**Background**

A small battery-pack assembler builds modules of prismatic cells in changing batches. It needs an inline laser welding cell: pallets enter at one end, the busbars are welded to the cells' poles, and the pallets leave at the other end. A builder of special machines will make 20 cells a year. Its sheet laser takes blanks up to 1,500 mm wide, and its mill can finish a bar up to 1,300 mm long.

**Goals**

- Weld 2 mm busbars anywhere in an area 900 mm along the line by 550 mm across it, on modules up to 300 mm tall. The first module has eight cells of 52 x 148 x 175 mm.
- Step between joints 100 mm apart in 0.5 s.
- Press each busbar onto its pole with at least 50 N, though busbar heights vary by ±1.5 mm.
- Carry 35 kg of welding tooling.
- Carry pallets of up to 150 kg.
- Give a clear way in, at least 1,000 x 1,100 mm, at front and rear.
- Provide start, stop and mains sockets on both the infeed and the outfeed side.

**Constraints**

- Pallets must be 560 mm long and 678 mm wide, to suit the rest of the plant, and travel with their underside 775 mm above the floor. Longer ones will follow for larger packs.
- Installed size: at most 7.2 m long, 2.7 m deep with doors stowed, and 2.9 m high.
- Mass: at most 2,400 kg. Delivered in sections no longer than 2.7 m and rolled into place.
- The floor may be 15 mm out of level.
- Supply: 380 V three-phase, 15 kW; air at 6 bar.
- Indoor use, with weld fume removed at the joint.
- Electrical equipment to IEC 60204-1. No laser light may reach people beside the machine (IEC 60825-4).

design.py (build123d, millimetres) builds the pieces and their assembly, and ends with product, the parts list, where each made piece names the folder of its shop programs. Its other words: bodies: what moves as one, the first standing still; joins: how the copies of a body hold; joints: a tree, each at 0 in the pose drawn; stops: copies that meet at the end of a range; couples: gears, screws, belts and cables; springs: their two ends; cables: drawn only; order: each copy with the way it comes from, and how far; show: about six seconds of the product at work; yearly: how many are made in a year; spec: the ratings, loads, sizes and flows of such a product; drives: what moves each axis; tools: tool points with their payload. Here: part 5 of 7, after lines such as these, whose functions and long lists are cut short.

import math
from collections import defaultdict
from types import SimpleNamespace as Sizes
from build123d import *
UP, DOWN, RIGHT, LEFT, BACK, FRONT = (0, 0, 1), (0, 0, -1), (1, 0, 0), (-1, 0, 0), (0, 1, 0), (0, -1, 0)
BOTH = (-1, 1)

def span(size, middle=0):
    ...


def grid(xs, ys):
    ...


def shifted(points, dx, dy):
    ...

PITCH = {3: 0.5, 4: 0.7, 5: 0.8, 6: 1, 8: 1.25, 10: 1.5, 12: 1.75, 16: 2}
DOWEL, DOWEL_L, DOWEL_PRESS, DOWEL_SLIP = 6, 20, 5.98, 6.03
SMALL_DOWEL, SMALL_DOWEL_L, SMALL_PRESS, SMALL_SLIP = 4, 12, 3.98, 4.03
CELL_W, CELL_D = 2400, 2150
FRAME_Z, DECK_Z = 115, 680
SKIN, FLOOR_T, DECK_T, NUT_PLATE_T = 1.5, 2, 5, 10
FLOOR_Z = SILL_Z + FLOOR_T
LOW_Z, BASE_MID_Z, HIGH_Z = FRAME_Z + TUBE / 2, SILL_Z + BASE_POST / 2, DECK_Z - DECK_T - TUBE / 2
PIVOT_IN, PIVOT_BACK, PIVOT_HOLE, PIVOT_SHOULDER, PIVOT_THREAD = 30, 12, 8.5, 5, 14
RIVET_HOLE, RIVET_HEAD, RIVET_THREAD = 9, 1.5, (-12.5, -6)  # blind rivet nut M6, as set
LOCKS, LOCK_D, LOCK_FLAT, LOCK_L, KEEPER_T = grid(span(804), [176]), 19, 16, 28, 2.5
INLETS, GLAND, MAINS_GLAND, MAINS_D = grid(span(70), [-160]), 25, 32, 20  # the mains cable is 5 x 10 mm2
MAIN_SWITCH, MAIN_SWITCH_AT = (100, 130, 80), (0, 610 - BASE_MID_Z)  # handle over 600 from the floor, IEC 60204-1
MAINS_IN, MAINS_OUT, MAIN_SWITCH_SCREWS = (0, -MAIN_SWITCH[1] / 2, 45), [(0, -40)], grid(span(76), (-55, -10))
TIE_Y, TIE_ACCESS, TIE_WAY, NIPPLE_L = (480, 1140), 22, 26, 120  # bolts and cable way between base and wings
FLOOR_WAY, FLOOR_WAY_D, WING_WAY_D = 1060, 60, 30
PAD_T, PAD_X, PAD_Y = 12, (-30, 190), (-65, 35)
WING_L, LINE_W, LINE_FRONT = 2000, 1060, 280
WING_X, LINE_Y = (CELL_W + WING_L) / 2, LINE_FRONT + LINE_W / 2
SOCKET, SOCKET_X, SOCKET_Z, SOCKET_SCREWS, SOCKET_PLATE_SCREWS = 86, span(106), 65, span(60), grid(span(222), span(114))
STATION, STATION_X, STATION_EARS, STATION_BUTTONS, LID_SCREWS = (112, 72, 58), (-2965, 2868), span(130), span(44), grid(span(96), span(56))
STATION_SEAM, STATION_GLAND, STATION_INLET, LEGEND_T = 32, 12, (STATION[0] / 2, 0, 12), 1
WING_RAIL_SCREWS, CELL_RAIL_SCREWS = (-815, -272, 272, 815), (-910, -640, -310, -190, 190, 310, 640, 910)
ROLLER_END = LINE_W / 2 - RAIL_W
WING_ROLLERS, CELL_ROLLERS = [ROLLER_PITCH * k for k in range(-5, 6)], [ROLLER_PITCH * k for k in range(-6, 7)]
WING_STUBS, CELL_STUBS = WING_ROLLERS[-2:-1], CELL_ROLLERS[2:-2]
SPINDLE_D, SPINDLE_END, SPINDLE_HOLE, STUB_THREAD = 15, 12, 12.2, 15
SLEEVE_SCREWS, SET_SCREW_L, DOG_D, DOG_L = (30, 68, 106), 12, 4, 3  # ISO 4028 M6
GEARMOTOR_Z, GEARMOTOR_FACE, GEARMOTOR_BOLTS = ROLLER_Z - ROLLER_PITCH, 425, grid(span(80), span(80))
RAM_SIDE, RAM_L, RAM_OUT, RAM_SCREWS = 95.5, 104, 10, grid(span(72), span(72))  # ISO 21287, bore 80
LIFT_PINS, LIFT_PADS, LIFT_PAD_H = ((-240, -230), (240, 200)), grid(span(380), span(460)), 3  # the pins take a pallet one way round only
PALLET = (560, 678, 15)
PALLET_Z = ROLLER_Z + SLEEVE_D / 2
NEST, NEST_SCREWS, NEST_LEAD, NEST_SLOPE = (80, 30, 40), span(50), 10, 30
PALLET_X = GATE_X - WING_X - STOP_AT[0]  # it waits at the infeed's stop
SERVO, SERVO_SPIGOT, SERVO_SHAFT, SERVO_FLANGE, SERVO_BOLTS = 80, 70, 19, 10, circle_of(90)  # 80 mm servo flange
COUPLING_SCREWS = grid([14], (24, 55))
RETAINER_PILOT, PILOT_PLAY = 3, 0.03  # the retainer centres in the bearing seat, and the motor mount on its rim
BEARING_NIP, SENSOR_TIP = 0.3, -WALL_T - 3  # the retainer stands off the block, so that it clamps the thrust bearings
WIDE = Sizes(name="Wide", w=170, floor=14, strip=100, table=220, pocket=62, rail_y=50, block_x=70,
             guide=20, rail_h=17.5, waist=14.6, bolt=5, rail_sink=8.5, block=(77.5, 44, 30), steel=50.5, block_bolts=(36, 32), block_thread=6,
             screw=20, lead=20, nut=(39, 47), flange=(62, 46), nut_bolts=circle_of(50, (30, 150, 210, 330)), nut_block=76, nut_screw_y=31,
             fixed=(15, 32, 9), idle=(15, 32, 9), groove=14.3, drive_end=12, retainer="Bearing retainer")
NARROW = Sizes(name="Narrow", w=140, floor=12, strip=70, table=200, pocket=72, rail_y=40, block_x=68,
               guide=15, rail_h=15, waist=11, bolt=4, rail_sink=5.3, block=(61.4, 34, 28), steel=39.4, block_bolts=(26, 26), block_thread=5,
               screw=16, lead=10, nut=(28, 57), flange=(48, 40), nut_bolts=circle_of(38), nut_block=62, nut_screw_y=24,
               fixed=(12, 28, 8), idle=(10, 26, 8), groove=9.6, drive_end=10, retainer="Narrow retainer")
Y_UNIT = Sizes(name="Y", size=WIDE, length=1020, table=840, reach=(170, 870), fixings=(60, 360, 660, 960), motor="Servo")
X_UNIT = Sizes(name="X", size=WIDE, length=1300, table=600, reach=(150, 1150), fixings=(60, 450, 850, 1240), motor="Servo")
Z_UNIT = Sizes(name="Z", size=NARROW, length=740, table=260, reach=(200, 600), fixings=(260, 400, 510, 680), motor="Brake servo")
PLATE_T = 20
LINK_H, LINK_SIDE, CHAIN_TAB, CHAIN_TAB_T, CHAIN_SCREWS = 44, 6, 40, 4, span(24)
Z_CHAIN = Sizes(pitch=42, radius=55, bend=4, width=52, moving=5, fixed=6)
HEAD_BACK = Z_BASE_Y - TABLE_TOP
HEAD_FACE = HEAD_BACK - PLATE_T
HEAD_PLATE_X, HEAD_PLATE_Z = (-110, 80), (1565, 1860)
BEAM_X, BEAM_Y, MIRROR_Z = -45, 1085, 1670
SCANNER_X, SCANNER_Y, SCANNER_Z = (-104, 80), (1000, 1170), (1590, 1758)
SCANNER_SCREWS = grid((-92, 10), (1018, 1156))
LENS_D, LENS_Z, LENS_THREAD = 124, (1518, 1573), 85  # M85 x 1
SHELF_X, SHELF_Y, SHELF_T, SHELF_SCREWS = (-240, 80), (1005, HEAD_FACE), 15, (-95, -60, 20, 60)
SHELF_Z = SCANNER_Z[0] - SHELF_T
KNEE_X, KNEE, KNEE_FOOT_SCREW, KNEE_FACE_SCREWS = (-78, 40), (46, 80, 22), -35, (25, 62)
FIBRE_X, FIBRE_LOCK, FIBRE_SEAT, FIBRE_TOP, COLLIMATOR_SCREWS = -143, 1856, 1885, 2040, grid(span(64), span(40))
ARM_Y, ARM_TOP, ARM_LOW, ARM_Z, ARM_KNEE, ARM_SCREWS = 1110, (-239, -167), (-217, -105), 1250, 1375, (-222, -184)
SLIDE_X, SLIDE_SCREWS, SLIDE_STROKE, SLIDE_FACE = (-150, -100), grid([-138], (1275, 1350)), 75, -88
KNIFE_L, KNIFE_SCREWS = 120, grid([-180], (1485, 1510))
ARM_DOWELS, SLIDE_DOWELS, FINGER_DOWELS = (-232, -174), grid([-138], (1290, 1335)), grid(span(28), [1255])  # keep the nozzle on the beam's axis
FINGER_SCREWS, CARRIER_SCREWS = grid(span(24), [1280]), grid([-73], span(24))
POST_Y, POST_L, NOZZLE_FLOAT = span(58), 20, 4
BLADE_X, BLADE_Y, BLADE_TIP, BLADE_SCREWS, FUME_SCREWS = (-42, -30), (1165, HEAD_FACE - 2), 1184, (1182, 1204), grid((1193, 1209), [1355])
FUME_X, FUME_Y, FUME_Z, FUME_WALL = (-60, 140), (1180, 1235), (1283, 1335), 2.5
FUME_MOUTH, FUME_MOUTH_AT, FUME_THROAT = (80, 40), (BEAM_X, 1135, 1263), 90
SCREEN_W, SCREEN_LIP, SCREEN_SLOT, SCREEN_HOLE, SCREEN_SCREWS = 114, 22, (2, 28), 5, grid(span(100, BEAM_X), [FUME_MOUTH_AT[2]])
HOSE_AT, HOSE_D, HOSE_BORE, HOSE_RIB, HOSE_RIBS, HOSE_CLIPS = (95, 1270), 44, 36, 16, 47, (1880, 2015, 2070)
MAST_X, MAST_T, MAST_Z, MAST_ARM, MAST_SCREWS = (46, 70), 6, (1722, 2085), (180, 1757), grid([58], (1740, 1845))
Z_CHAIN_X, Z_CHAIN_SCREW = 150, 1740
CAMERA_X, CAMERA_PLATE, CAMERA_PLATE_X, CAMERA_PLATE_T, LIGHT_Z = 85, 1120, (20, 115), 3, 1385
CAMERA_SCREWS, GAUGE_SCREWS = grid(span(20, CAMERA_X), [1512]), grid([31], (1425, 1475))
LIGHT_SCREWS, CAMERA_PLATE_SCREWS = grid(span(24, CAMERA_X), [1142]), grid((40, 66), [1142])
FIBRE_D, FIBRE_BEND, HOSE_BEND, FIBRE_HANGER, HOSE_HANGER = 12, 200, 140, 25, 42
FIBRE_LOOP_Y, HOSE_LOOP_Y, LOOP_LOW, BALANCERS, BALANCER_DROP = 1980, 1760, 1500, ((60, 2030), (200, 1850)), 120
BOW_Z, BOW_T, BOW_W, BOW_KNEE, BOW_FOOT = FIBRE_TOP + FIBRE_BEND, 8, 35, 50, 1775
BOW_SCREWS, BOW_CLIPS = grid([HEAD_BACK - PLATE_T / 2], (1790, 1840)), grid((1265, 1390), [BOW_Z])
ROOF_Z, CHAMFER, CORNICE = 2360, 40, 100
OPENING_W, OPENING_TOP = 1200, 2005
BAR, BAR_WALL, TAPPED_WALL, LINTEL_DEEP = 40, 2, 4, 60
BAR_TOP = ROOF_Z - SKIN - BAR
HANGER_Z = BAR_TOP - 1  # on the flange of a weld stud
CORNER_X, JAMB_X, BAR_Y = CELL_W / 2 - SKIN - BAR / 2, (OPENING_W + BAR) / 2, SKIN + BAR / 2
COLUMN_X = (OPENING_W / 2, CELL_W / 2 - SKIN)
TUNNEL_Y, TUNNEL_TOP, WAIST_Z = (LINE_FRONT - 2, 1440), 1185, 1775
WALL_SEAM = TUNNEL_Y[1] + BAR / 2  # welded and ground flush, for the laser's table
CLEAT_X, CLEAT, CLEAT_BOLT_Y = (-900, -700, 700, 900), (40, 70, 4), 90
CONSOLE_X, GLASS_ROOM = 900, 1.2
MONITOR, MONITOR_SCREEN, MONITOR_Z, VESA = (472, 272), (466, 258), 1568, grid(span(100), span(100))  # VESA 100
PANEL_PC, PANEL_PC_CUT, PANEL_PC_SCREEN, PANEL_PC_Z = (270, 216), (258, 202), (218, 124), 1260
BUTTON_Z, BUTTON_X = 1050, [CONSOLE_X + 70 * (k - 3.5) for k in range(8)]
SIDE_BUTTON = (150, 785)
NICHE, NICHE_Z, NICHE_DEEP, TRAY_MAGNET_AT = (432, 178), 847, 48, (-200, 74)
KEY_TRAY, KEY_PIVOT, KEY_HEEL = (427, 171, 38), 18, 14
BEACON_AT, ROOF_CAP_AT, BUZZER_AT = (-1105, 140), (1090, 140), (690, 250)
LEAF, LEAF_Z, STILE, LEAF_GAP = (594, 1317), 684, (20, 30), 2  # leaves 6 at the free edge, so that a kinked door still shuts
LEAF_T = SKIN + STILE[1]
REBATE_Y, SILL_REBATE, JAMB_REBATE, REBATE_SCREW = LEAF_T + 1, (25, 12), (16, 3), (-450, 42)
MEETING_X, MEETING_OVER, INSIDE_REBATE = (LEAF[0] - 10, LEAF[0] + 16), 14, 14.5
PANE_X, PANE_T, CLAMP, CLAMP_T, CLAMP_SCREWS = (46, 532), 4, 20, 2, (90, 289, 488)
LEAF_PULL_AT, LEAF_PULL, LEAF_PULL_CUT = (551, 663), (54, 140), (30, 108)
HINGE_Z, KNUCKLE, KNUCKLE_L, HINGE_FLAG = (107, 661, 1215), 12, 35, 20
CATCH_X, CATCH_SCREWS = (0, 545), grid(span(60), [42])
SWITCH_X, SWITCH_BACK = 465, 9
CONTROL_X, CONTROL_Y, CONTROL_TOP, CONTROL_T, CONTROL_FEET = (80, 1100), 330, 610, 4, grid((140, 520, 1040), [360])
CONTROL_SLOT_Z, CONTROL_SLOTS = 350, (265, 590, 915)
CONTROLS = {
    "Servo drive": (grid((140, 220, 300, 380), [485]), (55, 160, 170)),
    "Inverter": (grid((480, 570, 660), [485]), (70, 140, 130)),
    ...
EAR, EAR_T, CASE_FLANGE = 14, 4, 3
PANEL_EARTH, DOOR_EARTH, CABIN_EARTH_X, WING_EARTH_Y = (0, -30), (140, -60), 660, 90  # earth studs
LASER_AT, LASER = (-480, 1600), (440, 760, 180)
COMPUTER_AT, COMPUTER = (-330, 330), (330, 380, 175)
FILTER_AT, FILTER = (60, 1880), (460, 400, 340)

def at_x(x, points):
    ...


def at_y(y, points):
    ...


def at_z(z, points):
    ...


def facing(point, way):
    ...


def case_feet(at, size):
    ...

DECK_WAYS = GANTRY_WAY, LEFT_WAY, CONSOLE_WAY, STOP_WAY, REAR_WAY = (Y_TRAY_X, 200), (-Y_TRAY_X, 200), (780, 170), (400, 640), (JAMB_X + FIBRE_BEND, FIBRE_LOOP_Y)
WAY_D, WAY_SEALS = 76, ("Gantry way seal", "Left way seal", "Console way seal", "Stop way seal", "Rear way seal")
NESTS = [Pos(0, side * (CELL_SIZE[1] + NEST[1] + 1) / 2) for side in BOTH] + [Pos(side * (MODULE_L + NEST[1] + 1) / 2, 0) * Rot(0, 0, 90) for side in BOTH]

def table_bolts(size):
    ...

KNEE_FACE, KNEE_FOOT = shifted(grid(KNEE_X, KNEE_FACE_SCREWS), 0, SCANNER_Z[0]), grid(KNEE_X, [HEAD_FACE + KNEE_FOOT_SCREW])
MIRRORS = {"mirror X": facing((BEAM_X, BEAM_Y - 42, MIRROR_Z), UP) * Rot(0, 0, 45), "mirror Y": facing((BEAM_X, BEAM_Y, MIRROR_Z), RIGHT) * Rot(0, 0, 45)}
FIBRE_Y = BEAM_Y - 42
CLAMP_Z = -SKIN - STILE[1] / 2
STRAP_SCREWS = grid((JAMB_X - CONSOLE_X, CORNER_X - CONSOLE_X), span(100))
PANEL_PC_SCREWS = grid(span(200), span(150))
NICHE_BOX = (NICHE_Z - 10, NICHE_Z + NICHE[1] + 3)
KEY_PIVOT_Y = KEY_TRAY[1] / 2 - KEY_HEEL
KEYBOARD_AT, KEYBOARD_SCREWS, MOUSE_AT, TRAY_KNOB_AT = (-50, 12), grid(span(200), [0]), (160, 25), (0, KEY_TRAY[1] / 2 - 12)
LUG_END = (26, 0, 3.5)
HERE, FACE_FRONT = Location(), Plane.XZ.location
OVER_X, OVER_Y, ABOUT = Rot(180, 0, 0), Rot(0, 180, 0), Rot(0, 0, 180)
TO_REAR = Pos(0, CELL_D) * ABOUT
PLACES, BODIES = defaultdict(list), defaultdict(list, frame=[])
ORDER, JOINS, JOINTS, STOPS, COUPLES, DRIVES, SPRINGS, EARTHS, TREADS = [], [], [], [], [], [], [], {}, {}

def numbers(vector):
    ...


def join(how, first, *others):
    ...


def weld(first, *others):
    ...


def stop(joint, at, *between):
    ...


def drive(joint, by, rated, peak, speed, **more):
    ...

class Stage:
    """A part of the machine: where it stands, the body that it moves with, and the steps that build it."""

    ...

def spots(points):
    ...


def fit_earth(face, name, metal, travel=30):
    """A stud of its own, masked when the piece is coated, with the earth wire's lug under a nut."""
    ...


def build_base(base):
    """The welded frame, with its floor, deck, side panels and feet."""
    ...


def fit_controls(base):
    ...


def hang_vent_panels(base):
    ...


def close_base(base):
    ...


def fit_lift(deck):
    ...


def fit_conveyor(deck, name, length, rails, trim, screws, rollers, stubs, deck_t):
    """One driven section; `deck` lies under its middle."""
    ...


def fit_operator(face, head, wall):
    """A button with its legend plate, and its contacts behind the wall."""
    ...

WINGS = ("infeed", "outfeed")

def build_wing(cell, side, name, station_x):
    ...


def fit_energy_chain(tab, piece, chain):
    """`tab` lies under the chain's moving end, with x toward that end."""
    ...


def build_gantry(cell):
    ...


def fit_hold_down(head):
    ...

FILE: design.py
def build_head(head, slide):
    frame = head.aside("head frame")
    frame.put("Scanner shelf", Pos(0, 0, SHELF_Z))
    arm = frame.aside("hold-down arm")
    join("press", arm.put("Hold-down arm", Pos(0, ARM_Y) * FACE_FRONT), *arm.screws("Dowel", at_z(SHELF_Z - DOWEL_L / 2, grid(ARM_DOWELS, [ARM_Y + PLATE_T / 2])), UP, 30),
         *arm.screws("Small dowel", at_y(ARM_Y + 8, SLIDE_DOWELS), FRONT, 30))
    frame.mount(arm, DOWN)
    frame.put("Hood hanger", way=DOWN)
    frame.screws("Cap screw M6x20", at_z(SHELF_Z + SHELF_T - 7, grid(ARM_SCREWS, [ARM_Y + PLATE_T / 2]) + grid([sum(BLADE_X) / 2], BLADE_SCREWS)))
    frame.each("Shelf brace", [Pos(x, HEAD_FACE, SCANNER_Z[0]) for x in KNEE_X])
    frame.screws("Cap screw M6x25", at_z(SHELF_Z, KNEE_FOOT), DOWN)
    frame.put("Head plate", Pos(0, HEAD_FACE) * FACE_FRONT, BACK)
    frame.screws("Cap screw M6x25", at_y(HEAD_BACK - 7, grid(SHELF_SCREWS, [SHELF_Z + SHELF_T / 2]) + KNEE_FACE), BACK)
    frame.put("Hose mast", Pos(0, HEAD_BACK) * FACE_FRONT, BACK)
    frame.screws("Cap screw M5x16", at_y(HEAD_BACK + MAST_T, MAST_SCREWS), BACK)
    bow = frame.on(Pos(HEAD_PLATE_X[0], 0))
    bow.put("Fibre bow", way=LEFT)
    bow.screws("Cap screw M6x20", at_x(-BOW_T, BOW_SCREWS), LEFT)
    bow.each("Fibre hanger", [Plane(point, BACK, LEFT).location for point in at_x(-BOW_T, BOW_CLIPS)], LEFT)
    bow.screws("Cap screw M6x16", at_x(0, BOW_CLIPS), RIGHT)
    frame.put("Fume hood", way=DOWN)
    frame.screws("Cap screw M4x16", at_x(BLADE_X[1] + 6, FUME_SCREWS), RIGHT)
    frame.put("Spark screen", way=FRONT)
    frame.screws("Tapping screw", at_y(FUME_MOUTH_AT[1] - SKIN, SCREEN_SCREWS), FRONT, 20)
    hose = frame.put("Fume hose", Pos(*HOSE_AT, FUME_Z[1]), UP, 800)
    join("clamp", hose, frame.put("Hose band", Pos(*HOSE_AT, FUME_Z[1] + 12), UP, 800), *frame.each("Hose clip", [Pos(*HOSE_AT, z) for z in HOSE_CLIPS], UP, 250))
    frame.screws("Button screw M5x8", at_y(HEAD_BACK + MAST_T + 2, grid([sum(MAST_X) / 2], HOSE_CLIPS)), BACK)
    eye = frame.aside("camera")
    eye.put("Camera bracket")
    eye.put("Ring light", way=DOWN)
    eye.screws("Button screw M4x8", at_z(LIGHT_Z + CAMERA_PLATE_T, LIGHT_SCREWS))
    eye.put("Camera", way=FRONT)
    eye.put("Height sensor", way=FRONT)
    eye.screws("Button screw M4x8", at_y(CAMERA_PLATE + CAMERA_PLATE_T, CAMERA_SCREWS + GAUGE_SCREWS), BACK)
    frame.mount(eye, FRONT, 200)
    frame.screws("Cap screw M5x12", at_z(SHELF_Z - CAMERA_PLATE_T, CAMERA_PLATE_SCREWS), DOWN)
    head.mount(frame, FRONT)
    slide.screws("Cap screw M8x25", at_z(PLATE_T - 9, table_bolts(NARROW)))

    housing, *mirrors = head.step([head.copy("Scanner housing"), *[head.copy("Scanner mirror", place, name) for name, place in MIRRORS.items()]], FRONT, 300)
    for (name, place), mirror_copy in zip(MIRRORS.items(), mirrors):
        head.on(place).joint(name, "hinge", (0, 0, 0), UP, range=[-7, 7])
        drive(name, [housing, mirror_copy], 0.1, 0.4, 190)
    head.screws("Cap screw M6x25", at_z(SHELF_Z, SCANNER_SCREWS), DOWN)
    head.put("Field lens", Pos(BEAM_X, BEAM_Y), DOWN, 40)
    head.step([head.copy("Collimator"), head.copy("Focus ring", Pos(FIBRE_X, FIBRE_Y))], LEFT)
    head.screws("Cap screw M5x16", at_x(SCANNER_X[0] - 8, shifted(COLLIMATOR_SCREWS, FIBRE_Y, MIRROR_Z)), LEFT)
    head.unit("Fibre plug", "Fibre boot", Pos(FIBRE_X, FIBRE_Y))
    head.steps[-1]["turn"] = {"at": [FIBRE_X, FIBRE_Y, FIBRE_LOCK], "axis": UP, "angle": 90}
    head.put("Air knife", way=FRONT)
    head.screws("Cap screw M5x16", at_y(ARM_Y - 6, KNIFE_SCREWS), FRONT)
    fit_hold_down(head)
    fit_energy_chain(head.on(Plane((Z_CHAIN_X, HEAD_BACK, Z_CHAIN_SCREW), UP, FRONT).location), "Z energy chain", Z_CHAIN)


def fit_pallet(line):
    pallet = line.aside("pallet", body="pallet")
    plate = pallet.put("Pallet plate")
    join("press", plate, *pallet.each("Pallet bush", spots(LIFT_PINS)))
    top = pallet.on(Pos(0, 0, PALLET[2]))
    top.each("Nest block", NESTS)
    top.screws("Cap screw M6x40", [tuple((nest * Pos(x, 0, NEST[2] - 12)).position) for nest in NESTS for x in NEST_SCREWS])
    join("rests", top.put("Battery module"), plate)
    line.mount(pallet, UP, 100)
    reach = CELL_W / 2 + WING_L - PALLET[0] / 2
    line.joint("pallet", "slide", (0, 0, 0), RIGHT, range=[-reach - PALLET_X, reach - PALLET_X], lifts_off=True)
    roller = f"infeed roller {len(WING_ROLLERS) - 2}"
    COUPLES.append({"follows": "pallet", "drive": roller, "between": [plate, TREADS[roller]], "friction": True})


def fit_console(front):
    """The operator's column, seen from the front: x and y lie in its face."""
    monitor = front.on(Pos(CONSOLE_X, MONITOR_Z, -SKIN))
    join("glue", *monitor.unit("Monitor", "Monitor screen", way=DOWN))
    monitor.put("Monitor strap", Pos(0, 0, -BAR), DOWN)
    monitor.screws("Button screw M4x8", at_z(-BAR - FLOOR_T, VESA + STRAP_SCREWS), DOWN)
    panel = front.on(Pos(CONSOLE_X, PANEL_PC_Z))
    join("glue", *panel.unit("Touch panel", "Touch screen"))
    panel.each("Touch panel clamp", [Pos(0, y) for _, y in PANEL_PC_SCREWS[:2]], DOWN)
    panel.screws("Button screw M4x8", at_z(-32 - SKIN, PANEL_PC_SCREWS), DOWN)
    places = spots(grid(BUTTON_X, [BUTTON_Z]))
    fit_metal_button(front.on(places[0]))
    for place, head in zip(places[1:], ("Selector knob", "Green button", "Red button", "Emergency stop", "Green button")):
        fit_operator(front.on(place), head, SKIN)
    front.each("Data socket", places[6:])
    front.each("Panel nut M22", [place * Pos(0, 0, -SKIN) * Rot(180, 0, 30) for place in places[6:]], DOWN)

    pivot = front.on(Pos(CONSOLE_X, NICHE_Z + KEY_PIVOT, -KEY_PIVOT))
    tray = pivot.aside("keyboard tray", Rot(90, 0, 0) * Pos(0, KEY_PIVOT_Y, KEY_PIVOT), "keyboard tray")
    shell = tray.put("Keyboard tray")
    tray.put("Tray knob", Pos(*TRAY_KNOB_AT))
    tray.screws("Button screw M4x8", at_z(-SKIN, [TRAY_KNOB_AT]), DOWN)
    pivot.mount(tray)
    for way, out in ((LEFT, RIGHT), (RIGHT, LEFT)):
        pivot.screws("Pivot screw", [(out[0] * (NICHE[0] / 2 - PIVOT_SHOULDER), 0, 0)], way, [(30 * way[0], 0, 0), (0, 60, 0), (0, 0, 250)])
        pivot.screws("Lock nut M6", [(out[0] * (NICHE[0] / 2 + SKIN), 0, 0)], out, 15)
    inside = Stage(tray.at, tray.body, front.steps)
    inside.put("Keyboard", Pos(*KEYBOARD_AT, -SKIN) * OVER_X, DOWN)
    inside.screws("Button screw M4x8", at_z(0, shifted(KEYBOARD_SCREWS, *KEYBOARD_AT)))
    join("rests", inside.put("Mouse", Pos(*MOUSE_AT, -SKIN) * OVER_X, DOWN), shell)
    pivot.joint("keyboard tray", "hinge", (0, 0, 0), LEFT, range=[0, 90])
    stop("keyboard tray", 0, shell, "Console skin-1")
    stop("keyboard tray", 90, shell, "Tray magnet-1")


def fit_metal_button(face):
    face.put("Metal button")
    face.screws("Panel nut M16", [(0, 0, -SKIN)], DOWN, 50)


def build_leaf(stage, name, skin):
    """A door leaf's welded frame; gives its stage, its skin, its stiles and its rails."""
    leaf = stage.aside(name, Pos(LEAF_GAP, 0, LEAF_Z) * FACE_FRONT, name)
    face = leaf.put(skin)
    ends = (Pos(0, STILE[0] / 2, CLAMP_Z), Pos(0, LEAF[1] - STILE[0] / 2, CLAMP_Z) * OVER_X)
    stiles = leaf.each("Leaf stile", [Pos(x, 0, CLAMP_Z) for x in span(LEAF[0] - STILE[0], LEAF[0] / 2)], DOWN)
    rails = leaf.each("Leaf rail", ends, DOWN)
    weld(face, *stiles, *rails)
    for rail in rails:
        weld(rail, *stiles)
    return leaf, face, stiles, rails


def glaze(leaf, face):
    join("glue", face, leaf.put("Filter pane", Pos(0, 0, -SKIN), DOWN))  # on glazing tape, which is not drawn
    for y, turn, way in ((STILE[0], OVER_Y, BACK), (LEAF[1] - STILE[0], OVER_X, FRONT)):
        leaf.put("Pane clamp", Pos(sum(PANE_X) / 2, y, -SKIN - PANE_T) * turn, DOWN)
        leaf.screws("Tapping screw", at_y(y + way[1] * CLAMP_T, grid(CLAMP_SCREWS, [CLAMP_Z])), way, 20)


def hinges(stage, piece, place, way):
    return stage.each(piece, [place * Pos(0, 0, z) for z in HINGE_Z], way)


def hang_door(cell, end):
    """A folding door, standing open against the left column."""
    upright = Rot(-90, 0, 0)
    jamb = cell.on(Pos(-OPENING_W / 2, -KNUCKLE / 2) * ABOUT)
    inner, face, stiles, rails = build_leaf(jamb.on(Pos(0, KNUCKLE / 2)), f"{end} door", "Inner leaf skin")
    weld(face, *hinges(inner, "Jamb hinge socket", Pos(-LEAF_GAP, 0, KNUCKLE / 2) * upright, UP))
    weld(stiles[1], *hinges(inner, "Fold hinge pin", Pos(LEAF[0] + LEAF_GAP, 0, -LEAF_T - KNUCKLE / 2) * upright * ABOUT, DOWN))
    weld(face, inner.put("Meeting strip"))
    glaze(inner, face)
    bumper = inner.put("Fold bumper", facing((2 * STILE[0], INSIDE_REBATE, -LEAF_T), DOWN), DOWN)
    join("glue", bumper, rails[0])
    cell.mount(inner, UP, 30)
    jamb.joint(inner.name, "hinge", (0, 0, LEAF_Z + HINGE_Z[1]), UP, range=[0, 180], after={f"{end} fold": 180}, lifts_off=True)
    fold = jamb.on(Pos(LEAF[0] + 2 * LEAF_GAP, KNUCKLE + LEAF_T) * ABOUT, inner.name)
    outer, face, stiles, rails = build_leaf(fold.on(Pos(0, -LEAF_T - KNUCKLE / 2)), f"{end} fold", "Outer leaf skin")
    weld(stiles[0], *hinges(outer, "Fold hinge socket", Pos(-LEAF_GAP, 0, -LEAF_T - KNUCKLE / 2) * upright * ABOUT, DOWN))
    glaze(outer, face)
    join("glue", rails[1], outer.put("Switch actuator", Pos(SWITCH_X, LEAF[1] - INSIDE_REBATE, -LEAF_T), DOWN))
    join("snap", face, outer.put("Leaf pull", Pos(*LEAF_PULL_AT)))
    cell.mount(outer, UP, 30)
    fold.joint(outer.name, "hinge", (0, 0, LEAF_Z + HINGE_Z[1]), DOWN, range=[0, 180], lifts_off=True)
    stop(outer.name, 0, bumper, rails[0])


def build_cabin(cell):
    cabin = cell.aside("cabin")
    column_x, bar_z = sum(COLUMN_X) / 2, BAR_TOP + BAR / 2
    ridge = cabin.put("Roof bearer", Pos(0, 0, bar_z))
    roofs = [cabin.put(piece, Pos(0, 0, ROOF_Z)) for piece in ("Left roof", "Right roof")]
    bearers, corners, hinge_sides = {}, {}, []
    for side, sheet in zip(BOTH, roofs):
        bearers[side] = cabin.each("Roof bearer", [Pos(side * x, 0, bar_z) for x in (JAMB_X, CORNER_X)], DOWN)
        weld(sheet, ridge, *bearers[side])
    for end, turn in ((1, HERE), (-1, TO_REAR)):
        wall, jambs, columns = cabin.on(turn), [], []
        for side in BOTH:
            console = end == side == 1
            posts = wall.each("Console post" if console else "Cabin post", [Pos(side * x, BAR_Y) for x in (JAMB_X, CORNER_X)], DOWN)
            sill = wall.put("Cabin sill", Pos(side * (JAMB_X + CORNER_X) / 2, BAR_Y, DECK_Z + BAR / 2), DOWN)
            weld(sill, *posts, *wall.each("Cabin cleat", [Pos(x, 0, DECK_Z) for x in CLEAT_X if side * x > 0], DOWN))
            skin = wall.put("Console skin", way=FRONT) if console else wall.put("Column skin", Pos(side * column_x, 0), FRONT)
            weld(skin, sill, *posts)
            for post, bearer in zip(posts, bearers[side * end]):
                weld(post, bearer)
            weld(posts[0], wall.put("Jamb rebate", Pos(side * (OPENING_W - JAMB_REBATE[0]) / 2, 0), FRONT))
            jambs.append(posts[0])
            columns.append(skin)
            corners[side * end, end] = posts[1]
            if side < 0:
                weld(skin, *hinges(wall, "Jamb hinge pin", Pos(-OPENING_W / 2, -KNUCKLE / 2, LEAF_Z), FRONT))
                hinge_sides.append((wall, skin))
        lintel = wall.put("Door lintel", Pos(0, SKIN + LINTEL_DEEP / 2, OPENING_TOP + BAR / 2), FRONT)
        weld(lintel, *jambs)
        weld(wall.put("Header skin", way=FRONT), lintel, ridge, *columns)  # its seams are welded light-tight
    niche = cabin.on(Plane((CONSOLE_X, SKIN + NICHE_DEEP, sum(NICHE_BOX) / 2), LEFT, BACK).location)
    weld("Console skin-1", niche.put("Keyboard niche"))
    for side, piece in zip(BOTH, ("Left wall", "Right wall")):
        wall, out = cabin.on(Pos(side * CORNER_X, 0)), (side, 0, 0)
        post = wall.put("Cabin post", Pos(0, WALL_SEAM), out)
        portal = wall.put("Cabin post", Pos(0, TUNNEL_Y[0] - BAR / 2), out)
        bars = wall.each("Tunnel bar", [Pos(0, 0, z) for z in (TUNNEL_TOP + BAR / 2, WAIST_Z)], out)
        waist = wall.put("Wall bar", Pos(0, 0, WAIST_Z), out)
        skins = [wall.put(sheet, Pos(side * (BAR + SKIN) / 2, 0), out) for sheet in (piece, "Rear side wall")]
        weld(post, bearers[side][1], *bars, waist, *skins)
        weld(portal, bearers[side][1], *bars, skins[0])
        weld(corners[side, 1], skins[0])
        weld(corners[side, -1], waist, skins[1])
    weld(roofs[1], *cabin.screws("Weld stud", at_z(ROOF_Z - SKIN, BALANCERS), DOWN, 30))
    weld(bearers[1][0], *cabin.screws("Weld stud", at_z(BAR_TOP, grid([JAMB_X], (FIBRE_LOOP_Y, HOSE_LOOP_Y))), DOWN, 30))
    fit_earth(cabin.on(facing((CABIN_EARTH_X, SKIN + BAR, DECK_Z + BAR / 2), BACK)), "cabin", "Cabin sill-2")

    # After coating
    cabin.screws("Spring balancer", at_z(ROOF_Z - SKIN, BALANCERS), DOWN, 30)
    for piece, y in (("Fibre hanger", FIBRE_LOOP_Y), ("Hose hanger", HOSE_LOOP_Y)):
        cabin.screws(piece, [(JAMB_X, y, HANGER_Z)], DOWN, 30)
    for wall, skin in hinge_sides:
        under = OPENING_TOP - SILL_REBATE[1]
        wall.put("Lintel rebate", Pos(0, 0, under), FRONT)
        wall.screws("Button screw M4x16", [(*REBATE_SCREW, under)], DOWN)
        for piece, x, y in (*[("Door catch", x, 0) for x in CATCH_X], ("Door switch", SWITCH_X, SWITCH_BACK)):
            fit_catch(wall.on(Pos(x, y, under) * OVER_Y), piece)
        join("glue", wall.put("Door bumper", facing((-CORNER_X, 0, LEAF_Z + HINGE_Z[1]), FRONT), FRONT), skin)
    niche.screws("Tray magnet", at_z(-SKIN, [TRAY_MAGNET_AT]), DOWN, 80)
    niche.screws("Button screw M4x8", at_z(0, [TRAY_MAGNET_AT]))
    fit_console(cabin.on(FACE_FRONT))
    fit_metal_button(cabin.on(facing((CELL_W / 2, *SIDE_BUTTON), RIGHT)))
    roof_top = cabin.on(Pos(0, 0, ROOF_Z))
    roof_top.unit("Stack light", "Stack light lens", Pos(*BEACON_AT))
    roof_top.put("Roof cap", Pos(*ROOF_CAP_AT))
    roof_top.put("Roof buzzer", Pos(*BUZZER_AT))
    roof_top.screws("Panel nut M22", at_z(-SKIN, [BEACON_AT, ROOF_CAP_AT, BUZZER_AT]), DOWN, 50)
    cell.mount(cabin, UP, ROOF_Z - DECK_Z)
    for end, turn in (("front", HERE), ("rear", TO_REAR)):
        deck = cell.on(turn * Pos(0, 0, DECK_Z))
        for side, xs in zip(BOTH, (CLEAT_X[:2], CLEAT_X[2:])):
            deck.screws("Cap screw M8x20", at_z(CLEAT[2], grid(xs, [CLEAT_BOLT_Y])), UP, [(0, 0, 200), (-side * 350, 0, 0), (0, -400, 0)])
        deck.put("Sill rebate", way=FRONT)
        deck.screws("Button screw M4x16", [(*REBATE_SCREW, SILL_REBATE[1])])
        for x in CATCH_X:
            fit_catch(deck.on(Pos(x, 0, SILL_REBATE[1])), "Door catch")
        hang_door(cell.on(turn), end)


def fit_catch(stage, piece):
    stage.put(piece, way=FRONT)
    stage.screws("Button screw M4x20", at_z(4, CATCH_SCREWS))


def build_cell():
    cell = Stage(HERE, "frame", ORDER)
    deck = cell.on(Pos(0, LINE_Y, DECK_Z))
    build_base(cell)
    fit_conveyor(deck, "conveyor", CELL_W, ["Cell side rail"] * 2, "Cell", CELL_RAIL_SCREWS, CELL_ROLLERS, CELL_STUBS, DECK_T)
    hang_vent_panels(cell)
    fit_controls(cell)
    fit_lift(deck)
    cell.put("Fume filter", Pos(*FILTER_AT, DECK_Z), UP, 300)
    cell.screws("Button screw M5x8", at_z(DECK_Z + CASE_FLANGE, case_feet(FILTER_AT, FILTER)))
    build_head(cell.on(body="head"), build_gantry(cell))
    build_cabin(cell)
    close_base(cell)
    for side, name, station_x in zip(BOTH, WINGS, STATION_X):
        build_wing(cell, side, name, station_x)
    fit_pallet(cell.on(Pos(PALLET_X, LINE_Y, PALLET_Z)))


build_cell()

# Pieces: what is made, by material and finish, and what is bought
GREY, WHITE, BLACK = "#45484d paint", "#e9eaee paint", "black paint"
SILVER, DARK, PLASTIC = "aluminium", "#17181a anodised aluminium", "black plastic"
TUBING, SHEET, EXTRUSION, PLATE = "mild steel S235", "steel DC01", "aluminium 6063-T6", "aluminium 6061-T6"
MADE = [
    (TUBING, GREY, ["Base front rail", "Base rear rail", "Base cross tube", "Base side tube", "Base post", "Base corner post", "Base middle post", "Front deck", "Rear deck",
                    "Deck pad", "Foot pad", "Lock keeper", "Wing front sill", "Wing front rail", "Wing rear sill", "Wing rear rail", "Wing post", "Wing cross tube",
                    "Wing tie tube", "Cell motor plate", "Wing motor plate", "Stop bearer", "Plate stay", "Nut plate", "Stop nut bar", "Socket plate", "Panel stay"]),
    (SHEET, GREY, ["Tube cap", "Left floor", "Right floor", "Vent panel", "Base side panel", "Base rear cover", "Supply cover", "Water plate", "Wing top", "Wing end panel", "Wing rear cover",
                   "Wing door", "Socket door", "Wing chain guard", "Cell chain guard"]),
    (SHEET, BLACK, ["Wing rail cover", "Cell rail cover", "Wing rail liner", "Cell rail liner", "Rail end guard", "Camera bracket", "Wing chain skirt", "Cell chain skirt"]),
    (TUBING, BLACK, ["Infill plate", "Chain arm"]),
    (TUBING, WHITE, ["Stand foot", "Stand leg", "Stand cap", "Stand beam", "Stand gusset", "Stand bed", "Tray arm", "Cabin post", "Console post", "Cabin sill", "Door lintel",
                     "Tunnel bar", "Wall bar", "Roof bearer", "Cabin cleat", "Leaf stile", "Leaf rail", "Jamb rebate"]),
    (SHEET, WHITE, ["Column skin", "Header skin", "Console skin", "Left wall", "Right wall", "Rear side wall", "Left roof", "Right roof", "Inner leaf skin",
                    "Outer leaf skin", "Meeting strip", "Keyboard niche", "Keyboard tray", "Monitor strap"]),
    (TUBING, "zinc steel", ["Tray post", "Hose mast", "Station plate", "Control plate"]),
    ("galvanised steel DX51D", "zinc steel", ["Touch panel clamp"]),
    (EXTRUSION, SILVER, ["Wing side rail", "Wing chain rail", "Cell side rail", "Y trough", "X trough", "Z trough", "Y cover strip", "X cover strip",
                         "Z cover strip", "Chain tray", "Pane clamp", "Sill rebate", "Lintel rebate"]),
    (PLATE, SILVER, ["Lift base", "Wide table", "Narrow table", "Wide nut block", "Narrow nut block", "Wide bearing block", "Narrow bearing block", "Wide end plate",
                     "Narrow end plate", "Motor mount", "Bearing retainer", "Narrow retainer", "Lift spacer", "Bridge plate", "Bridge rib", "Saddle plate", "Saddle upright", "Saddle brace",
                     "Anchor arm", "Fibre bow", "Head plate", "Hood hanger"]),
    (PLATE, DARK, ["Scanner shelf", "Shelf brace", "Hold-down arm"]),
    (PLATE, WHITE, ["Lift plate"]),
    ("aluminium 5052-H32", SILVER, ["Motor hood"]),
    ("stainless steel 304", "stainless steel", ["Hold-down finger", "Spark screen"]),
    ("hardened shaft steel", "bright steel", ["Lift rod"]),
    ("alloy steel 42CrMo4", "bright steel", ["Locating pin", "Blade pin", "Diamond pin"]),
    ("spring steel", "spring steel", ["Nozzle spring"]),
    ("copper", "copper", ["Copper nozzle"]),
    ("acetal (POM)", PLASTIC, ["Roller sleeve", "Stub sleeve", "Nest block"]),
    ("phenolic laminate", "#9dbba4 plastic", ["Pallet plate"]),
    ("phenolic laminate", PLASTIC, ["Nozzle carrier"]),
    ("acrylic", "#08080a plastic", ["Filter pane"]),  # a laser protection grade for 1064 nm
    ("PA12", "white plastic", ["Fume hood"]),
]


def bought(name, material, finish, grams, *threads, **more):
    entry = {"bought": name, "material": material, "finish": finish, "grams": round(grams, 1), **more}
    return {**entry, "threads": sum(threads, [])} if threads else entry


def tapped(d, points, way, depth, pitch=None, male=False):
    return [{"male": male, "d": d, "pitch": pitch or PITCH[d], "from": numbers(point), "to": numbers(Vector(point) + Vector(way) * depth)} for point in points]


def stud(d, low, high, pitch=None):
    return tapped(d, [(0, 0, low)], UP, high - low, pitch, True)


def bore(d, low, high, pitch=None):
    return tapped(d, [(0, 0, low)], UP, high - low, pitch)


FOOT, CASTOR, LOCK = "levelling foot M16 x 110, base 80", "swivel castor 75, 500 kg", "cam lock 19 x 28, cam 35"
ROLLER, STUB = "conveyor roller 50 x 1.5 on ball bearings, cross drilled, twin sprocket 06B z20", "cantilever conveyor roller 50 x 1.5 on ball bearings, cross drilled"
GEARMOTOR = "AC gear motor 220 V 250 W, 25:1, with sprocket 06B z20"
RAM, STOPPER, AIR_SLIDE = "compact air cylinder 80 x 50, ISO 21287", "stopper air cylinder 32 x 30", "air slide table, twin cylinder 16 x 75"
SCANNER, COLLIMATOR, FIBRE = "galvo scanner 15 V 75 W, two motors, aperture 30, water cooled", "collimator f 150 with QBH socket", "QBH fibre plug"
BUTTON, SCREEN, TOUCH, BEACON = "22 mm operator, IEC 60947-5-1", "monitor 21.5 inch, 24 V 25 W", "touch panel 10 inch, 24 V 10 W", "stack light 24 V 3 W"
HINGE, ENTRY = "weld-on lift-off hinge 12 x 70", "split snap-in cable grommet 76 with membrane, IP54"
NECK = stud(22, -16, 0, 1)
BOUGHT = {
    "Levelling foot": bought(FOOT, "steel", "chrome", 620, stud(16, 52, 160)),
    "Foot sole": bought(FOOT, "PA6", "#9a3a22 plastic", 45),
    "Castor fork": bought(CASTOR, "steel", BLACK, 650),
    "Castor wheel": bought(CASTOR, "PA6", PLASTIC, 170),
    "Deck grommet": bought(ENTRY, "PA6", PLASTIC, 6),
    **{seal: bought(ENTRY, "TPE", "black rubber", 17) for seal in WAY_SEALS},
    "Floor grommet": bought("snap-in cable grommet 60", "PA6", PLASTIC, 3.5),
    "Wing grommet": bought("snap-in cable grommet 30", "PA6", PLASTIC, 1.8),
    "Fibre hanger": bought("lined pipe hanger 12, M6 socket", "steel", "zinc steel", 35, bore(6, 0, 13)),

    "Hose hanger": bought("lined pipe hanger 44, M6 socket", "steel", "zinc steel", 80, bore(6, 0, 13)),
    "Edge guard": bought("grommet edging for 4 mm plate, 700 long", "PA6", PLASTIC, 15),
    "Spring balancer": bought("spring balancer 1 to 2 kg, cord 1.6 m, M6 socket", "aluminium", "grey paint", 650, bore(6, 1, 14)),
    "Conduit nipple": bought("cable bush M25 x 120", "PA6", PLASTIC, 22, stud(25, -NIPPLE_L, 20 - NIPPLE_L, 1.5)),
    "Panel pull": bought("flush pull 108 x 68", "ABS", "#c4c2ba plastic", 35),
    "Door pull": bought("flush pull 50 x 112", "ABS", "#e6e6e2 plastic", 28, inside=PLASTIC),
    "Leaf pull": bought("flush pull 54 x 140, closed steel cup with spring clips", "stainless steel", "stainless steel", 110, inside=PLASTIC),
    "Lock barrel": bought(LOCK, "zinc", "chrome", 29, stud(LOCK_D, -LOCK_L, 0, 1)),
    "Lock cam": bought(LOCK, "zinc", "zinc steel", 34),
    "Lock barrel nut": bought(LOCK, "steel", "zinc steel", 3, bore(LOCK_D, 0, 3, 1)),
    "Fan": bought("fan 120 x 38, 24 V 6 W, with plug", "PBT", PLASTIC, 230),
    "Main switch handle": bought("lockable rotary handle 64, 22 mm mount", "PC", "#c4262b plastic", 60, NECK),
    "Main switch": bought("enclosed main switch 380 V 63 A, three poles", "PC V0", "grey plastic", 520, bore(22, MAIN_SWITCH[2] - 18, MAIN_SWITCH[2], 1),
                          tapped(MAINS_GLAND, [MAINS_IN], BACK, 12, 1.5), tapped(MAINS_GLAND, at_z(0, MAINS_OUT), UP, 12, 1.5), tapped(4, at_z(0, MAIN_SWITCH_SCREWS), UP, 12)),
    "Mains gland": bought("cable gland M32", "PA6", PLASTIC, 32, stud(MAINS_GLAND, -10, 0, 1.5)),
    "Station gland": bought("cable gland M12", "PA6", PLASTIC, 3, stud(STATION_GLAND, -10, 0, 1.5)),
    "Cable gland": bought("cable gland M25", "PA6", PLASTIC, 16, stud(GLAND, -10, 0, 1.5)),
    "Gland nut": bought("gland nut M25 x 1.5", "PA6", PLASTIC, 3, bore(25, 0, 6, 1.5)),
    "Pivot screw": bought("shoulder screw 8 x 5, M6 with locking patch", "alloy steel 12.9", "blackened steel", 10, stud(6, -PIVOT_SHOULDER - PIVOT_THREAD, -PIVOT_SHOULDER)),
    "Rivet nut": bought("blind rivet nut M6, flat head, sheet 3-5.5, steel", "steel", "zinc steel", 4.7, bore(6, *RIVET_THREAD), set=True),
    "Weld stud": bought("weld stud M6 x 12", "steel", "copper", 2.8, stud(6, 2, 12)),
    "Weld nut": bought("hexagon weld nut DIN 929 M5", "steel", "steel", 1.7, bore(5, 0, 4)),
    "Ring terminal": bought("insulated ring terminal M6, earth", "copper", "yellow plastic", 2),
    "Socket back box": bought("back box for a type 86 socket, with tapped lugs and cord grips", "PC V0", "grey plastic", 35, tapped(4, at_z(0, grid(SOCKET_SCREWS, [0])), DOWN, 14)),
    "Pivot washer": bought("thrust washer 13 x 20 x 2.4", "PA6", PLASTIC, 0.5),
    "Magnetic catch": bought("magnetic catch 54, 6 kg", "ABS", PLASTIC, 30),
    "Mains socket": bought("type 86 switched socket 250 V 10 A", "PC", "white plastic", 95),
    "Socket cap": bought("ribbed screw cap 8", "PP", "white plastic", 0.2),
    "Station box": bought("control station box, two holes", "ABS", PLASTIC, 80, tapped(4, at_z(STATION_SEAM, LID_SCREWS), DOWN, 15), tapped(STATION_GLAND, [STATION_INLET], LEFT, 14, 1.5)),
    "Station lid": bought("lid of the control station box", "ABS", "#e6a012 plastic", 60),
    "Slot nut": bought("slot nut, slot 8, M6", "steel", "zinc steel", 13.8, bore(6, -6.4, 1.2)),
    "Roller": bought(ROLLER, "steel", "chrome", 2400),
    "Roller spindle": bought(ROLLER, "steel", "zinc steel", 1400),
    "Driven stub": bought(STUB, "steel", "chrome", 950),
    "Idle stub": bought(STUB, "steel", "chrome", 830),
    "Stub spindle": bought(STUB, "steel", "zinc steel", 340, stud(SPINDLE_END, ROLLER_END, ROLLER_END + STUB_THREAD)),
    "Sleeve screw": bought("dog-point set screw ISO 4028 M6 x 12", "alloy steel 12.9", "blackened steel", 1.9, stud(6, 0, SET_SCREW_L - DOG_L)),
    "Chain loop": bought("roller chain 06B-1, 58 pitches", "steel", "grey steel", 226),
    "Gearmotor": bought(GEARMOTOR, "aluminium", "grey paint", 6200, tapped(8, at_z(GEARMOTOR_FACE, GEARMOTOR_BOLTS), DOWN, 16)),
    "Gearmotor shaft": bought(GEARMOTOR, "steel", "steel", 400),
    "Lift cylinder": bought(RAM, "aluminium", SILVER, 1506, tapped(10, at_z(0, RAM_SCREWS), DOWN, 20)),
    "Lift piston rod": bought(RAM, "steel", "chrome", 226, bore(12, RAM_OUT - 24, RAM_OUT)),
    "Ball bush": bought("flanged linear ball bush LMF20L", "bearing steel", "steel", 260),
    "Lift pad": bought("urethane pad 20, stud M6", "TPU", PLASTIC, 5, stud(6, -10, 0)),
    "Stop cylinder": bought(STOPPER, "aluminium", SILVER, 380),
    "Stop plunger": bought(STOPPER, "steel", "chrome", 180),
    "Pallet sensor": bought("photoelectric sensor 24 V, background suppression, spot 1.5", "PBT", PLASTIC, 35),
    "Pallet bush": bought("serrated drill bush 16 x 22 x 14, knurled for plastics", "bearing steel", "bright steel", 19),
    "Battery module": bought("battery module of eight prismatic cells", "aluminium", "#3b6fb6 plastic", 23000, prop=True),
    "End buffer": bought("urethane buffer 20 x 30, stud M6", "TPU", PLASTIC, 14, stud(6, -10, 0)),
    "Bed shim": bought("pack of slotted shims 50 x 50, leaves from 0.025", "stainless steel", "stainless steel", 17),
    "Proximity sensor": bought("inductive sensor M8, 24 V", "brass", "nickel", 15, stud(8, SENSOR_TIP, 0, 1)),
    "Scanner housing": bought(SCANNER, "aluminium", "#b9bbbd paint", 14500, tapped(6, at_z(SCANNER_Z[0], SCANNER_SCREWS), UP, 12),
                              tapped(5, at_x(SCANNER_X[0], shifted(COLLIMATOR_SCREWS, FIBRE_Y, MIRROR_Z)), RIGHT, 10), tapped(LENS_THREAD, [(BEAM_X, BEAM_Y, SCANNER_Z[0])], UP, 12, 1)),
    "Scanner mirror": bought(SCANNER, "steel", "chrome", 100),
    "Field lens": bought("f-theta lens f 350, working distance 410, M85 x 1", "aluminium", BLACK, 2200, stud(LENS_THREAD, SCANNER_Z[0], SCANNER_Z[0] + 10, 1)),
    "Collimator": bought(COLLIMATOR, "aluminium", SILVER, 1900),
    "Focus ring": bought(COLLIMATOR, "aluminium", BLACK, 25),
    "Fibre plug": bought(FIBRE, "stainless steel", "stainless steel", 300),
    "Fibre boot": bought(FIBRE, "aluminium", BLACK, 150),
    "Air knife": bought("air knife 120", "aluminium", SILVER, 190),
    "Camera": bought("camera 5 MP with 25 mm lens, 24 V 3 W", "aluminium", BLACK, 190, tapped(4, at_y(CAMERA_PLATE, CAMERA_SCREWS), FRONT, 6)),
    "Ring light": bought("ring light 100, 24 V 8 W", "aluminium", BLACK, 180, tapped(4, at_z(LIGHT_Z, LIGHT_SCREWS), DOWN, 6)),
    "Height sensor": bought("laser distance sensor 24 V", "aluminium", BLACK, 160, tapped(4, at_y(CAMERA_PLATE, GAUGE_SCREWS), FRONT, 6)),
    "Air slide body": bought(AIR_SLIDE, "aluminium", BLACK, 750),
    "Air slide table": bought(AIR_SLIDE, "aluminium", "grey steel", 330, tapped(5, at_x(SLIDE_FACE, shifted(FINGER_SCREWS, BEAM_Y, 0)), LEFT, 9)),
    "Nozzle post": bought("shoulder screw 6 x 20, M5", "alloy steel 12.9", "blackened steel", 8.2, stud(5, -POST_L - 9.5, -POST_L)),
    "Gas fitting": bought("push-in fitting M5, tube 4", "brass", "nickel", 5, stud(5, -4, 0)),
    "Fume hose": bought("corrugated fume hose 36, flame retardant", "PVC", PLASTIC, 240),
    "Hose band": bought("worm-drive hose clamp 32-50", "stainless steel", "stainless steel", 17),
    "Hose clip": bought("hose clip 44", "PA6", PLASTIC, 6),
    "X energy chain": bought("energy chain 35 x 60, R 78, 21 links", "PA6-GF30", PLASTIC, 1200),
    "Y energy chain": bought("energy chain 35 x 60, R 78, 16 links", "PA6-GF30", PLASTIC, 920),
    "Z energy chain": bought("energy chain 35 x 40, R 55, 15 links", "PA6-GF30", PLASTIC, 680),
    "Wide chain anchor": bought("end bracket 60 with strain relief comb", "steel", "blackened steel", 130, tapped(5, at_z(0, grid([0], CHAIN_SCREWS)), UP, CHAIN_TAB_T)),
    "Narrow chain anchor": bought("end bracket 40 with strain relief comb", "steel", "blackened steel", 85, tapped(5, at_z(0, grid([0], CHAIN_SCREWS)), UP, CHAIN_TAB_T)),
    "Jamb hinge pin": bought(HINGE + ", left", "steel", WHITE, 42),
    "Jamb hinge socket": bought(HINGE + ", left", "steel", WHITE, 32),
    "Fold hinge pin": bought(HINGE + ", right", "steel", WHITE, 42),
    "Fold hinge socket": bought(HINGE + ", right", "steel", WHITE, 32),
    "Door bumper": bought("self-adhesive rubber bumper 16 x 12 with magnet", "rubber", "black rubber", 5),
    "Fold bumper": bought("self-adhesive rubber bumper 10 x 12 with magnet", "rubber", "black rubber", 2),
    "Door catch": bought("twin magnet door catch 72", "zinc", "nickel", 110),
    "Door switch": bought("coded safety door switch 24 V", "PBT", "grey plastic", 45),
    "Switch actuator": bought("coded magnet, self-adhesive", "PBT", "grey plastic", 12),
    "Monitor": bought(SCREEN, "ABS", PLASTIC, 2400, tapped(4, at_z(-BAR, VESA), UP, 8)),
    "Monitor screen": bought(SCREEN, "glass", "#f1eff6 plastic", 600),
    "Touch panel": bought(TOUCH, "ABS", "#77797e plastic", 950, tapped(4, at_z(-32, PANEL_PC_SCREWS), UP, 8)),
    "Touch screen": bought(TOUCH, "glass", "#b4d0f2 plastic", 130),
    "Button bezel": bought(BUTTON, "zinc", "chrome", 28, NECK),
    "Green button": bought(BUTTON, "PC", "#12936c plastic", 4),
    "Red button": bought(BUTTON, "PC", "#c4262b plastic", 4),
    "Selector knob": bought(BUTTON, "PC", PLASTIC, 6),
    "Emergency stop": bought("emergency stop 22 mm, mushroom 40", "PC", "#b81d26 plastic", 45, NECK),
    "Contact block": bought("contact block 24 V with collar", "PA6", PLASTIC, 30, bore(22, -16, 0, 1)),
    "Stop contact block": bought("contact block 24 V with collar, two break contacts, positive opening", "PA6", PLASTIC, 35, bore(22, -16, 0, 1)),
    "Legend plate": bought("legend plate for a 22 mm hole", "PA6", PLASTIC, 1.5),
    "Data socket": bought("panel USB socket 22 mm", "PA6", PLASTIC, 12, NECK),
    "Metal button": bought("metal push button 16 mm, 24 V", "stainless steel", "stainless steel", 18, stud(16, -26, 0, 1)),
    "Panel nut M16": bought("panel nut M16 x 1", "brass", "nickel", 3, bore(16, 0, 3, 1)),
    "Panel nut M22": bought("panel nut M22 x 1", "brass", "nickel", 8, bore(22, 0, 4, 1)),
    "Keyboard": bought("compact keyboard, wireless", "ABS", PLASTIC, 420, tapped(4, at_z(0, KEYBOARD_SCREWS), UP, 8)),
    "Mouse": bought("mouse, wireless", "ABS", PLASTIC, 80),
    "Tray magnet": bought("pot magnet 12 on a post, M4", "steel", "nickel", 30, bore(4, 0, 8)),
    "Tray knob": bought("knob 22, M4", "zinc", "chrome", 14, bore(4, 0, 8)),
    "Stack light": bought(BEACON, "ABS", "#dcdcd8 plastic", 260, NECK),
    "Stack light lens": bought(BEACON, "PC", "#ffbf4d plastic", 70),
    "Roof cap": bought("puck aerial 72", "ABS", "white plastic", 60, NECK),
    "Roof buzzer": bought("alarm sounder 24 V 1 W", "ABS", PLASTIC, 90, NECK),
    "Fibre laser": bought("fibre laser source, 3 kW beam, 380 V, water cooled", "steel", "grey paint", 55000),
    "Computer": bought("industrial PC with scanner card, 220 V 250 W", "steel", BLACK, 9000),
    "Fume filter": bought("fume filter with spark trap and blower, 220 V 450 W", "steel", WHITE, 24000),
    "Dowel": {"bought": f"ISO2338 {DOWEL}x{DOWEL_L}"},
    "Small dowel": {"bought": f"ISO2338 {SMALL_DOWEL}x{SMALL_DOWEL_L}"},
    "Washer M8": {"bought": "ISO7089 M8"},
    "Washer M12": {"bought": "ISO7089 M12"},
    "Nut M6": {"bought": "ISO4032 M6"},
    "Nut M8": {"bought": "ISO4032 M8"},
    "Nut M16": {"bought": "ISO4032 M16"},
    "Lock nut M4": {"bought": "ISO10511 M4"},
    "Lock nut M6": {"bought": "ISO7040 M6"},
    "Tapping screw": {"bought": "TAPPING 4.2x9.5"},
}
for piece, name, grams in (
        ("Servo drive", "servo drive 220 V 750 W, 15 A peak, safe torque off", 1000), ("Inverter", "inverter 220 V 400 W", 900), ("Control supply", "power supply 24 V 240 W", 1000),
        ("Scanner supply", "twin power supply 15 V 150 W", 700), ("Contactor", "contactor 32 A, coil 24 V", 500), ("Main breaker", "circuit breaker 40 A, three poles", 380),
        ("Motion controller", "PLC with four-axis motion control, 24 V", 700), ("Safety relay", "two-channel safety relay 24 V", 300),
        ("Brake relay", "force-guided relay 24 V 6 A with suppressor", 120),
        ("Socket breaker", "residual current circuit breaker 10 A, 30 mA, with earth terminal", 220), ("Drive strip", "terminal strip with seven fuses, 32 A", 350),
        ("Terminal strip", "terminal strip with fuses and earth bar, 40 A", 600), ("Valve bank", "bank of seven solenoid valves 24 V, shut without power", 900), ("Air regulator", "air filter regulator G1/4", 350)):
    BOUGHT[piece] = bought(name, "PC-ABS V0", "#3a3d42 plastic", grams)
for motor, extra, grams in (("Servo", "", 2000), ("Brake servo", " and 24 V brake", 2700)):
    name = f"AC servo motor 220 V 750 W, 2.4 Nm, with encoder{extra}"
    BOUGHT[motor], BOUGHT[f"{motor} rotor"] = bought(name, "aluminium", BLACK, grams), bought(name, "steel", "steel", 730)
for size, units, thrust, idle, rail_grams, block_grams, nut_grams in ((WIDE, (Y_UNIT, X_UNIT), 7002, 6002, 2.21, 300, 382), (NARROW, (Z_UNIT,), 7001, 6000, 1.45, 180, 241)):
    guide, screw = f"profile rail and carriage {size.guide}", f"ball screw and nut {size.screw} x {size.lead}"
    for unit in units:
        BOUGHT[f"{unit.name} guide rail"] = bought(guide, "bearing steel", "ground steel", rail_grams * (unit.length - 10))
        BOUGHT[f"{unit.name} ball screw"] = bought(screw, "bearing steel", "bright steel", 0.0056 * size.screw ** 2 * (unit.length + 50), stud(size.fixed[0], -RETAINER_PILOT, 14, 1))
    BOUGHT[f"{size.name} guide block"] = bought(guide, "bearing steel", "ground steel", block_grams,
                                                tapped(size.bolt, at_z(size.block[2], grid(*map(span, size.block_bolts))), DOWN, size.block_thread))
    BOUGHT[f"{size.name} ball nut"] = bought(screw, "bearing steel", "grey steel", nut_grams)
    BOUGHT[f"{size.name} lock nut"] = bought(f"bearing lock nut M{size.fixed[0]} x 1 with locking plug", "steel", "blackened steel", 18, bore(size.fixed[0], 0, 16, 1))
    BOUGHT[f"{size.name} circlip"] = bought(f"shaft circlip DIN 471 {size.idle[0]} x 1", "spring steel", "blackened steel", 0.7, flexible=True)
    BOUGHT[f"{size.name} coupling"] = bought(f"clamping double disc coupling 40, bores {size.drive_end} and {SERVO_SHAFT}", "aluminium", SILVER, 135, tapped(4, at_x(-0.5, COUPLING_SCREWS), LEFT, 11))
    for part, grams in (("inner", 9), ("outer", 19)):
        BOUGHT[f"{size.name} thrust {part} ring"] = bought(f"angular contact ball bearing {thrust}", "bearing steel", "steel", grams)
        BOUGHT[f"{size.name} idle {part} ring"] = {"bought": f"BEARING {idle}"}
for piece in PLACES:
    for kind, standard, finish in (("Cap screw", "ISO4762", "blackened steel"), ("Button screw", "ISO7380", "stainless steel"), ("Countersunk screw", "ISO10642", "zinc steel")):
        if piece.startswith(kind):
            BOUGHT[piece] = {"bought": piece.replace(kind, standard), "finish": finish}


def folder(piece):
    return piece.lower().replace(" ", "_").replace("-", "_")


PIECES = {piece: {"folder": folder(piece), "material": material, "finish": finish} for material, finish, pieces in MADE for piece in pieces} | BOUGHT
PIECES["Foot pad"]["threads"] = bore(16, *span(PAD_T))

# Cables, air lines, fibre and hose
CABLES, RISERS, TAKEN = [], [], defaultdict(int)
POWER, SIGNAL, RUBBER, AIR, WATER, EARTH = "#e8702a plastic", "grey plastic", "black rubber", PLASTIC, "blue plastic", "#9cc21e plastic"
CASES = {"Computer": (COMPUTER_AT, COMPUTER, 1), "Fibre laser": (LASER_AT, LASER, -1)}  # and the side of their sockets
WAY_LANES = sorted(grid(range(-27, 28, 9), range(-27, 28, 9)), key=lambda lane: math.hypot(*lane))
CHAIN_LANES = grid((0, -8, 8, -16, 16, -24), (-4, 4, -11, 11))


def take(kind):
    TAKEN[kind] += 1
    return TAKEN[kind] - 1


def cable(d, finish, *route):
    """`route` lists corners, each with its radius if that is not four diameters; a name starts the corners on that body."""
    body, corners = "frame", []
    for item in route:
        if isinstance(item, str):
            body = item
        elif not corners or (Vector(item[:3]) - corners[-1][1]).length > 1:
            corners.append((body, Vector(item[:3]), item[3] if len(item) > 3 else 4 * d))
    legs = [b[1] - a[1] for a, b in zip(corners, corners[1:])]
    RISERS.extend((a.X, a.Y, d) for (_, a, _), leg in zip(corners, legs) if (a.Z < DECK_Z) != (a.Z + leg.Z < DECK_Z))
    through = [(corners[0][0], corners[0][1], legs[0])]
    for (body, corner, radius), before, after in zip(corners[1:], legs, legs[1:]):
        room = [leg.length * (0.95 if leg is legs[0] or leg is legs[-1] else 0.5) for leg in (before, after)]
        back = min(radius * math.tan(math.radians(before.get_angle(after)) / 2), *room)
        for point, leg in ((corner - before.normalized() * back, before), (corner + after.normalized() * back, after)):
            if (point - through[-1][1]).length > 0.5:
                through.append((body, point, leg))
    through.append((*corners[-1][:2], legs[-1]))
    CABLES.append({"d": d, "finish": finish, "through": [[body, numbers(point), numbers(leg.normalized())] for body, point, leg in through]})


def run(route, *moves):
    """Carries a route on by moves along the axes, such as ("x", 100)."""
    route = list(route)
    for move in moves:
        if isinstance(move, str):
            route.append(move)
        else:
            point = list([item for item in route if not isinstance(item, str)][-1][:3])
            point["xyz".index(move[0])] = move[1]
            route.append((*point, *move[2:]))
    return route


def terminal(piece, k=0, mains=False):
    """From a control unit's next free terminal to the height of the plate's slots; the mains cable takes the room of two."""
    if piece in CASES:
        (x, y), (width, depth, height), side = CASES[piece]
        n = take(piece)
        return run([(x + width / 2 - 20 - 16 * n, y + side * depth / 2, FLOOR_Z + height - 30 - 8 * n)], ("y", y + side * (depth / 2 + 20)))
    places, (width, height, depth) = CONTROLS[piece]
    (x, z), n, columns = places[k], take((piece, k)), (width - 10) // 10
    start = (x + 10 * (n % columns - (columns - 1) / 2), CONTROL_Y - depth + 16 + 10 * (n // columns), z + math.copysign(height / 2, CONTROL_SLOT_Z - z))
    if mains:
        take((piece, k))
        return run([(start[0] + 5, *start[1:])], ("z", CONTROL_SLOT_Z))
    return run([start], ("z", CONTROL_SLOT_Z + 9 * (take("level") % 5 - 2)))


def behind(piece, k=0):
    return run(terminal(piece, k), ("y", 560 + 7 * (take("row") % 26)))


def through_deck(way, piece, k=0):
    dx, dy = [lane for lane in WAY_LANES if way != REAR_WAY or abs(lane[0]) > FIBRE_D][take(way)]
    if piece == "Fibre laser":
        return run([(LASER_AT[0] + LASER[0] / 2, LASER_AT[1] + 150 + dy, FLOOR_Z + 50 + dy)], ("x", way[0] + dx), ("y", way[1] + dy))
    if way[1] > CONTROL_Y:
        return run(terminal(piece, k), ("y", way[1] + dy), ("x", way[0] + dx))
    route = behind(piece, k)
    return [*route, *run([(way[0] + dx, route[-1][1], HIGH_Z - 5 + 0.8 * dy)], ("y", way[1] + dy))] if way[0] > 0 else run(route, ("x", way[0] + dx), ("z", HIGH_Z - 5 + 0.8 * dy), ("y", way[1] + dy))


def into_wing(side, piece, k=0, riser=None):
    dy, dz = ((-4.5, -2.5), (4.5, -2.5), (-6, 4.5), (0, 5), (6, 4.5), (0, -8))[take(side)]
    route = run(terminal(piece, k), ("y", LINE_Y + dy))
    return run(route, ("x", side * FLOOR_WAY), ("z", LOW_Z + dz), ("x", riser or side * (CELL_W / 2 + 260)), ("z", 300))


def lug(name):
    """The last two points of an earth wire."""
    return [tuple(EARTHS[name].point(Vector(LUG_END) + step)) for step in (Vector(40, 0, 0), Vector())]
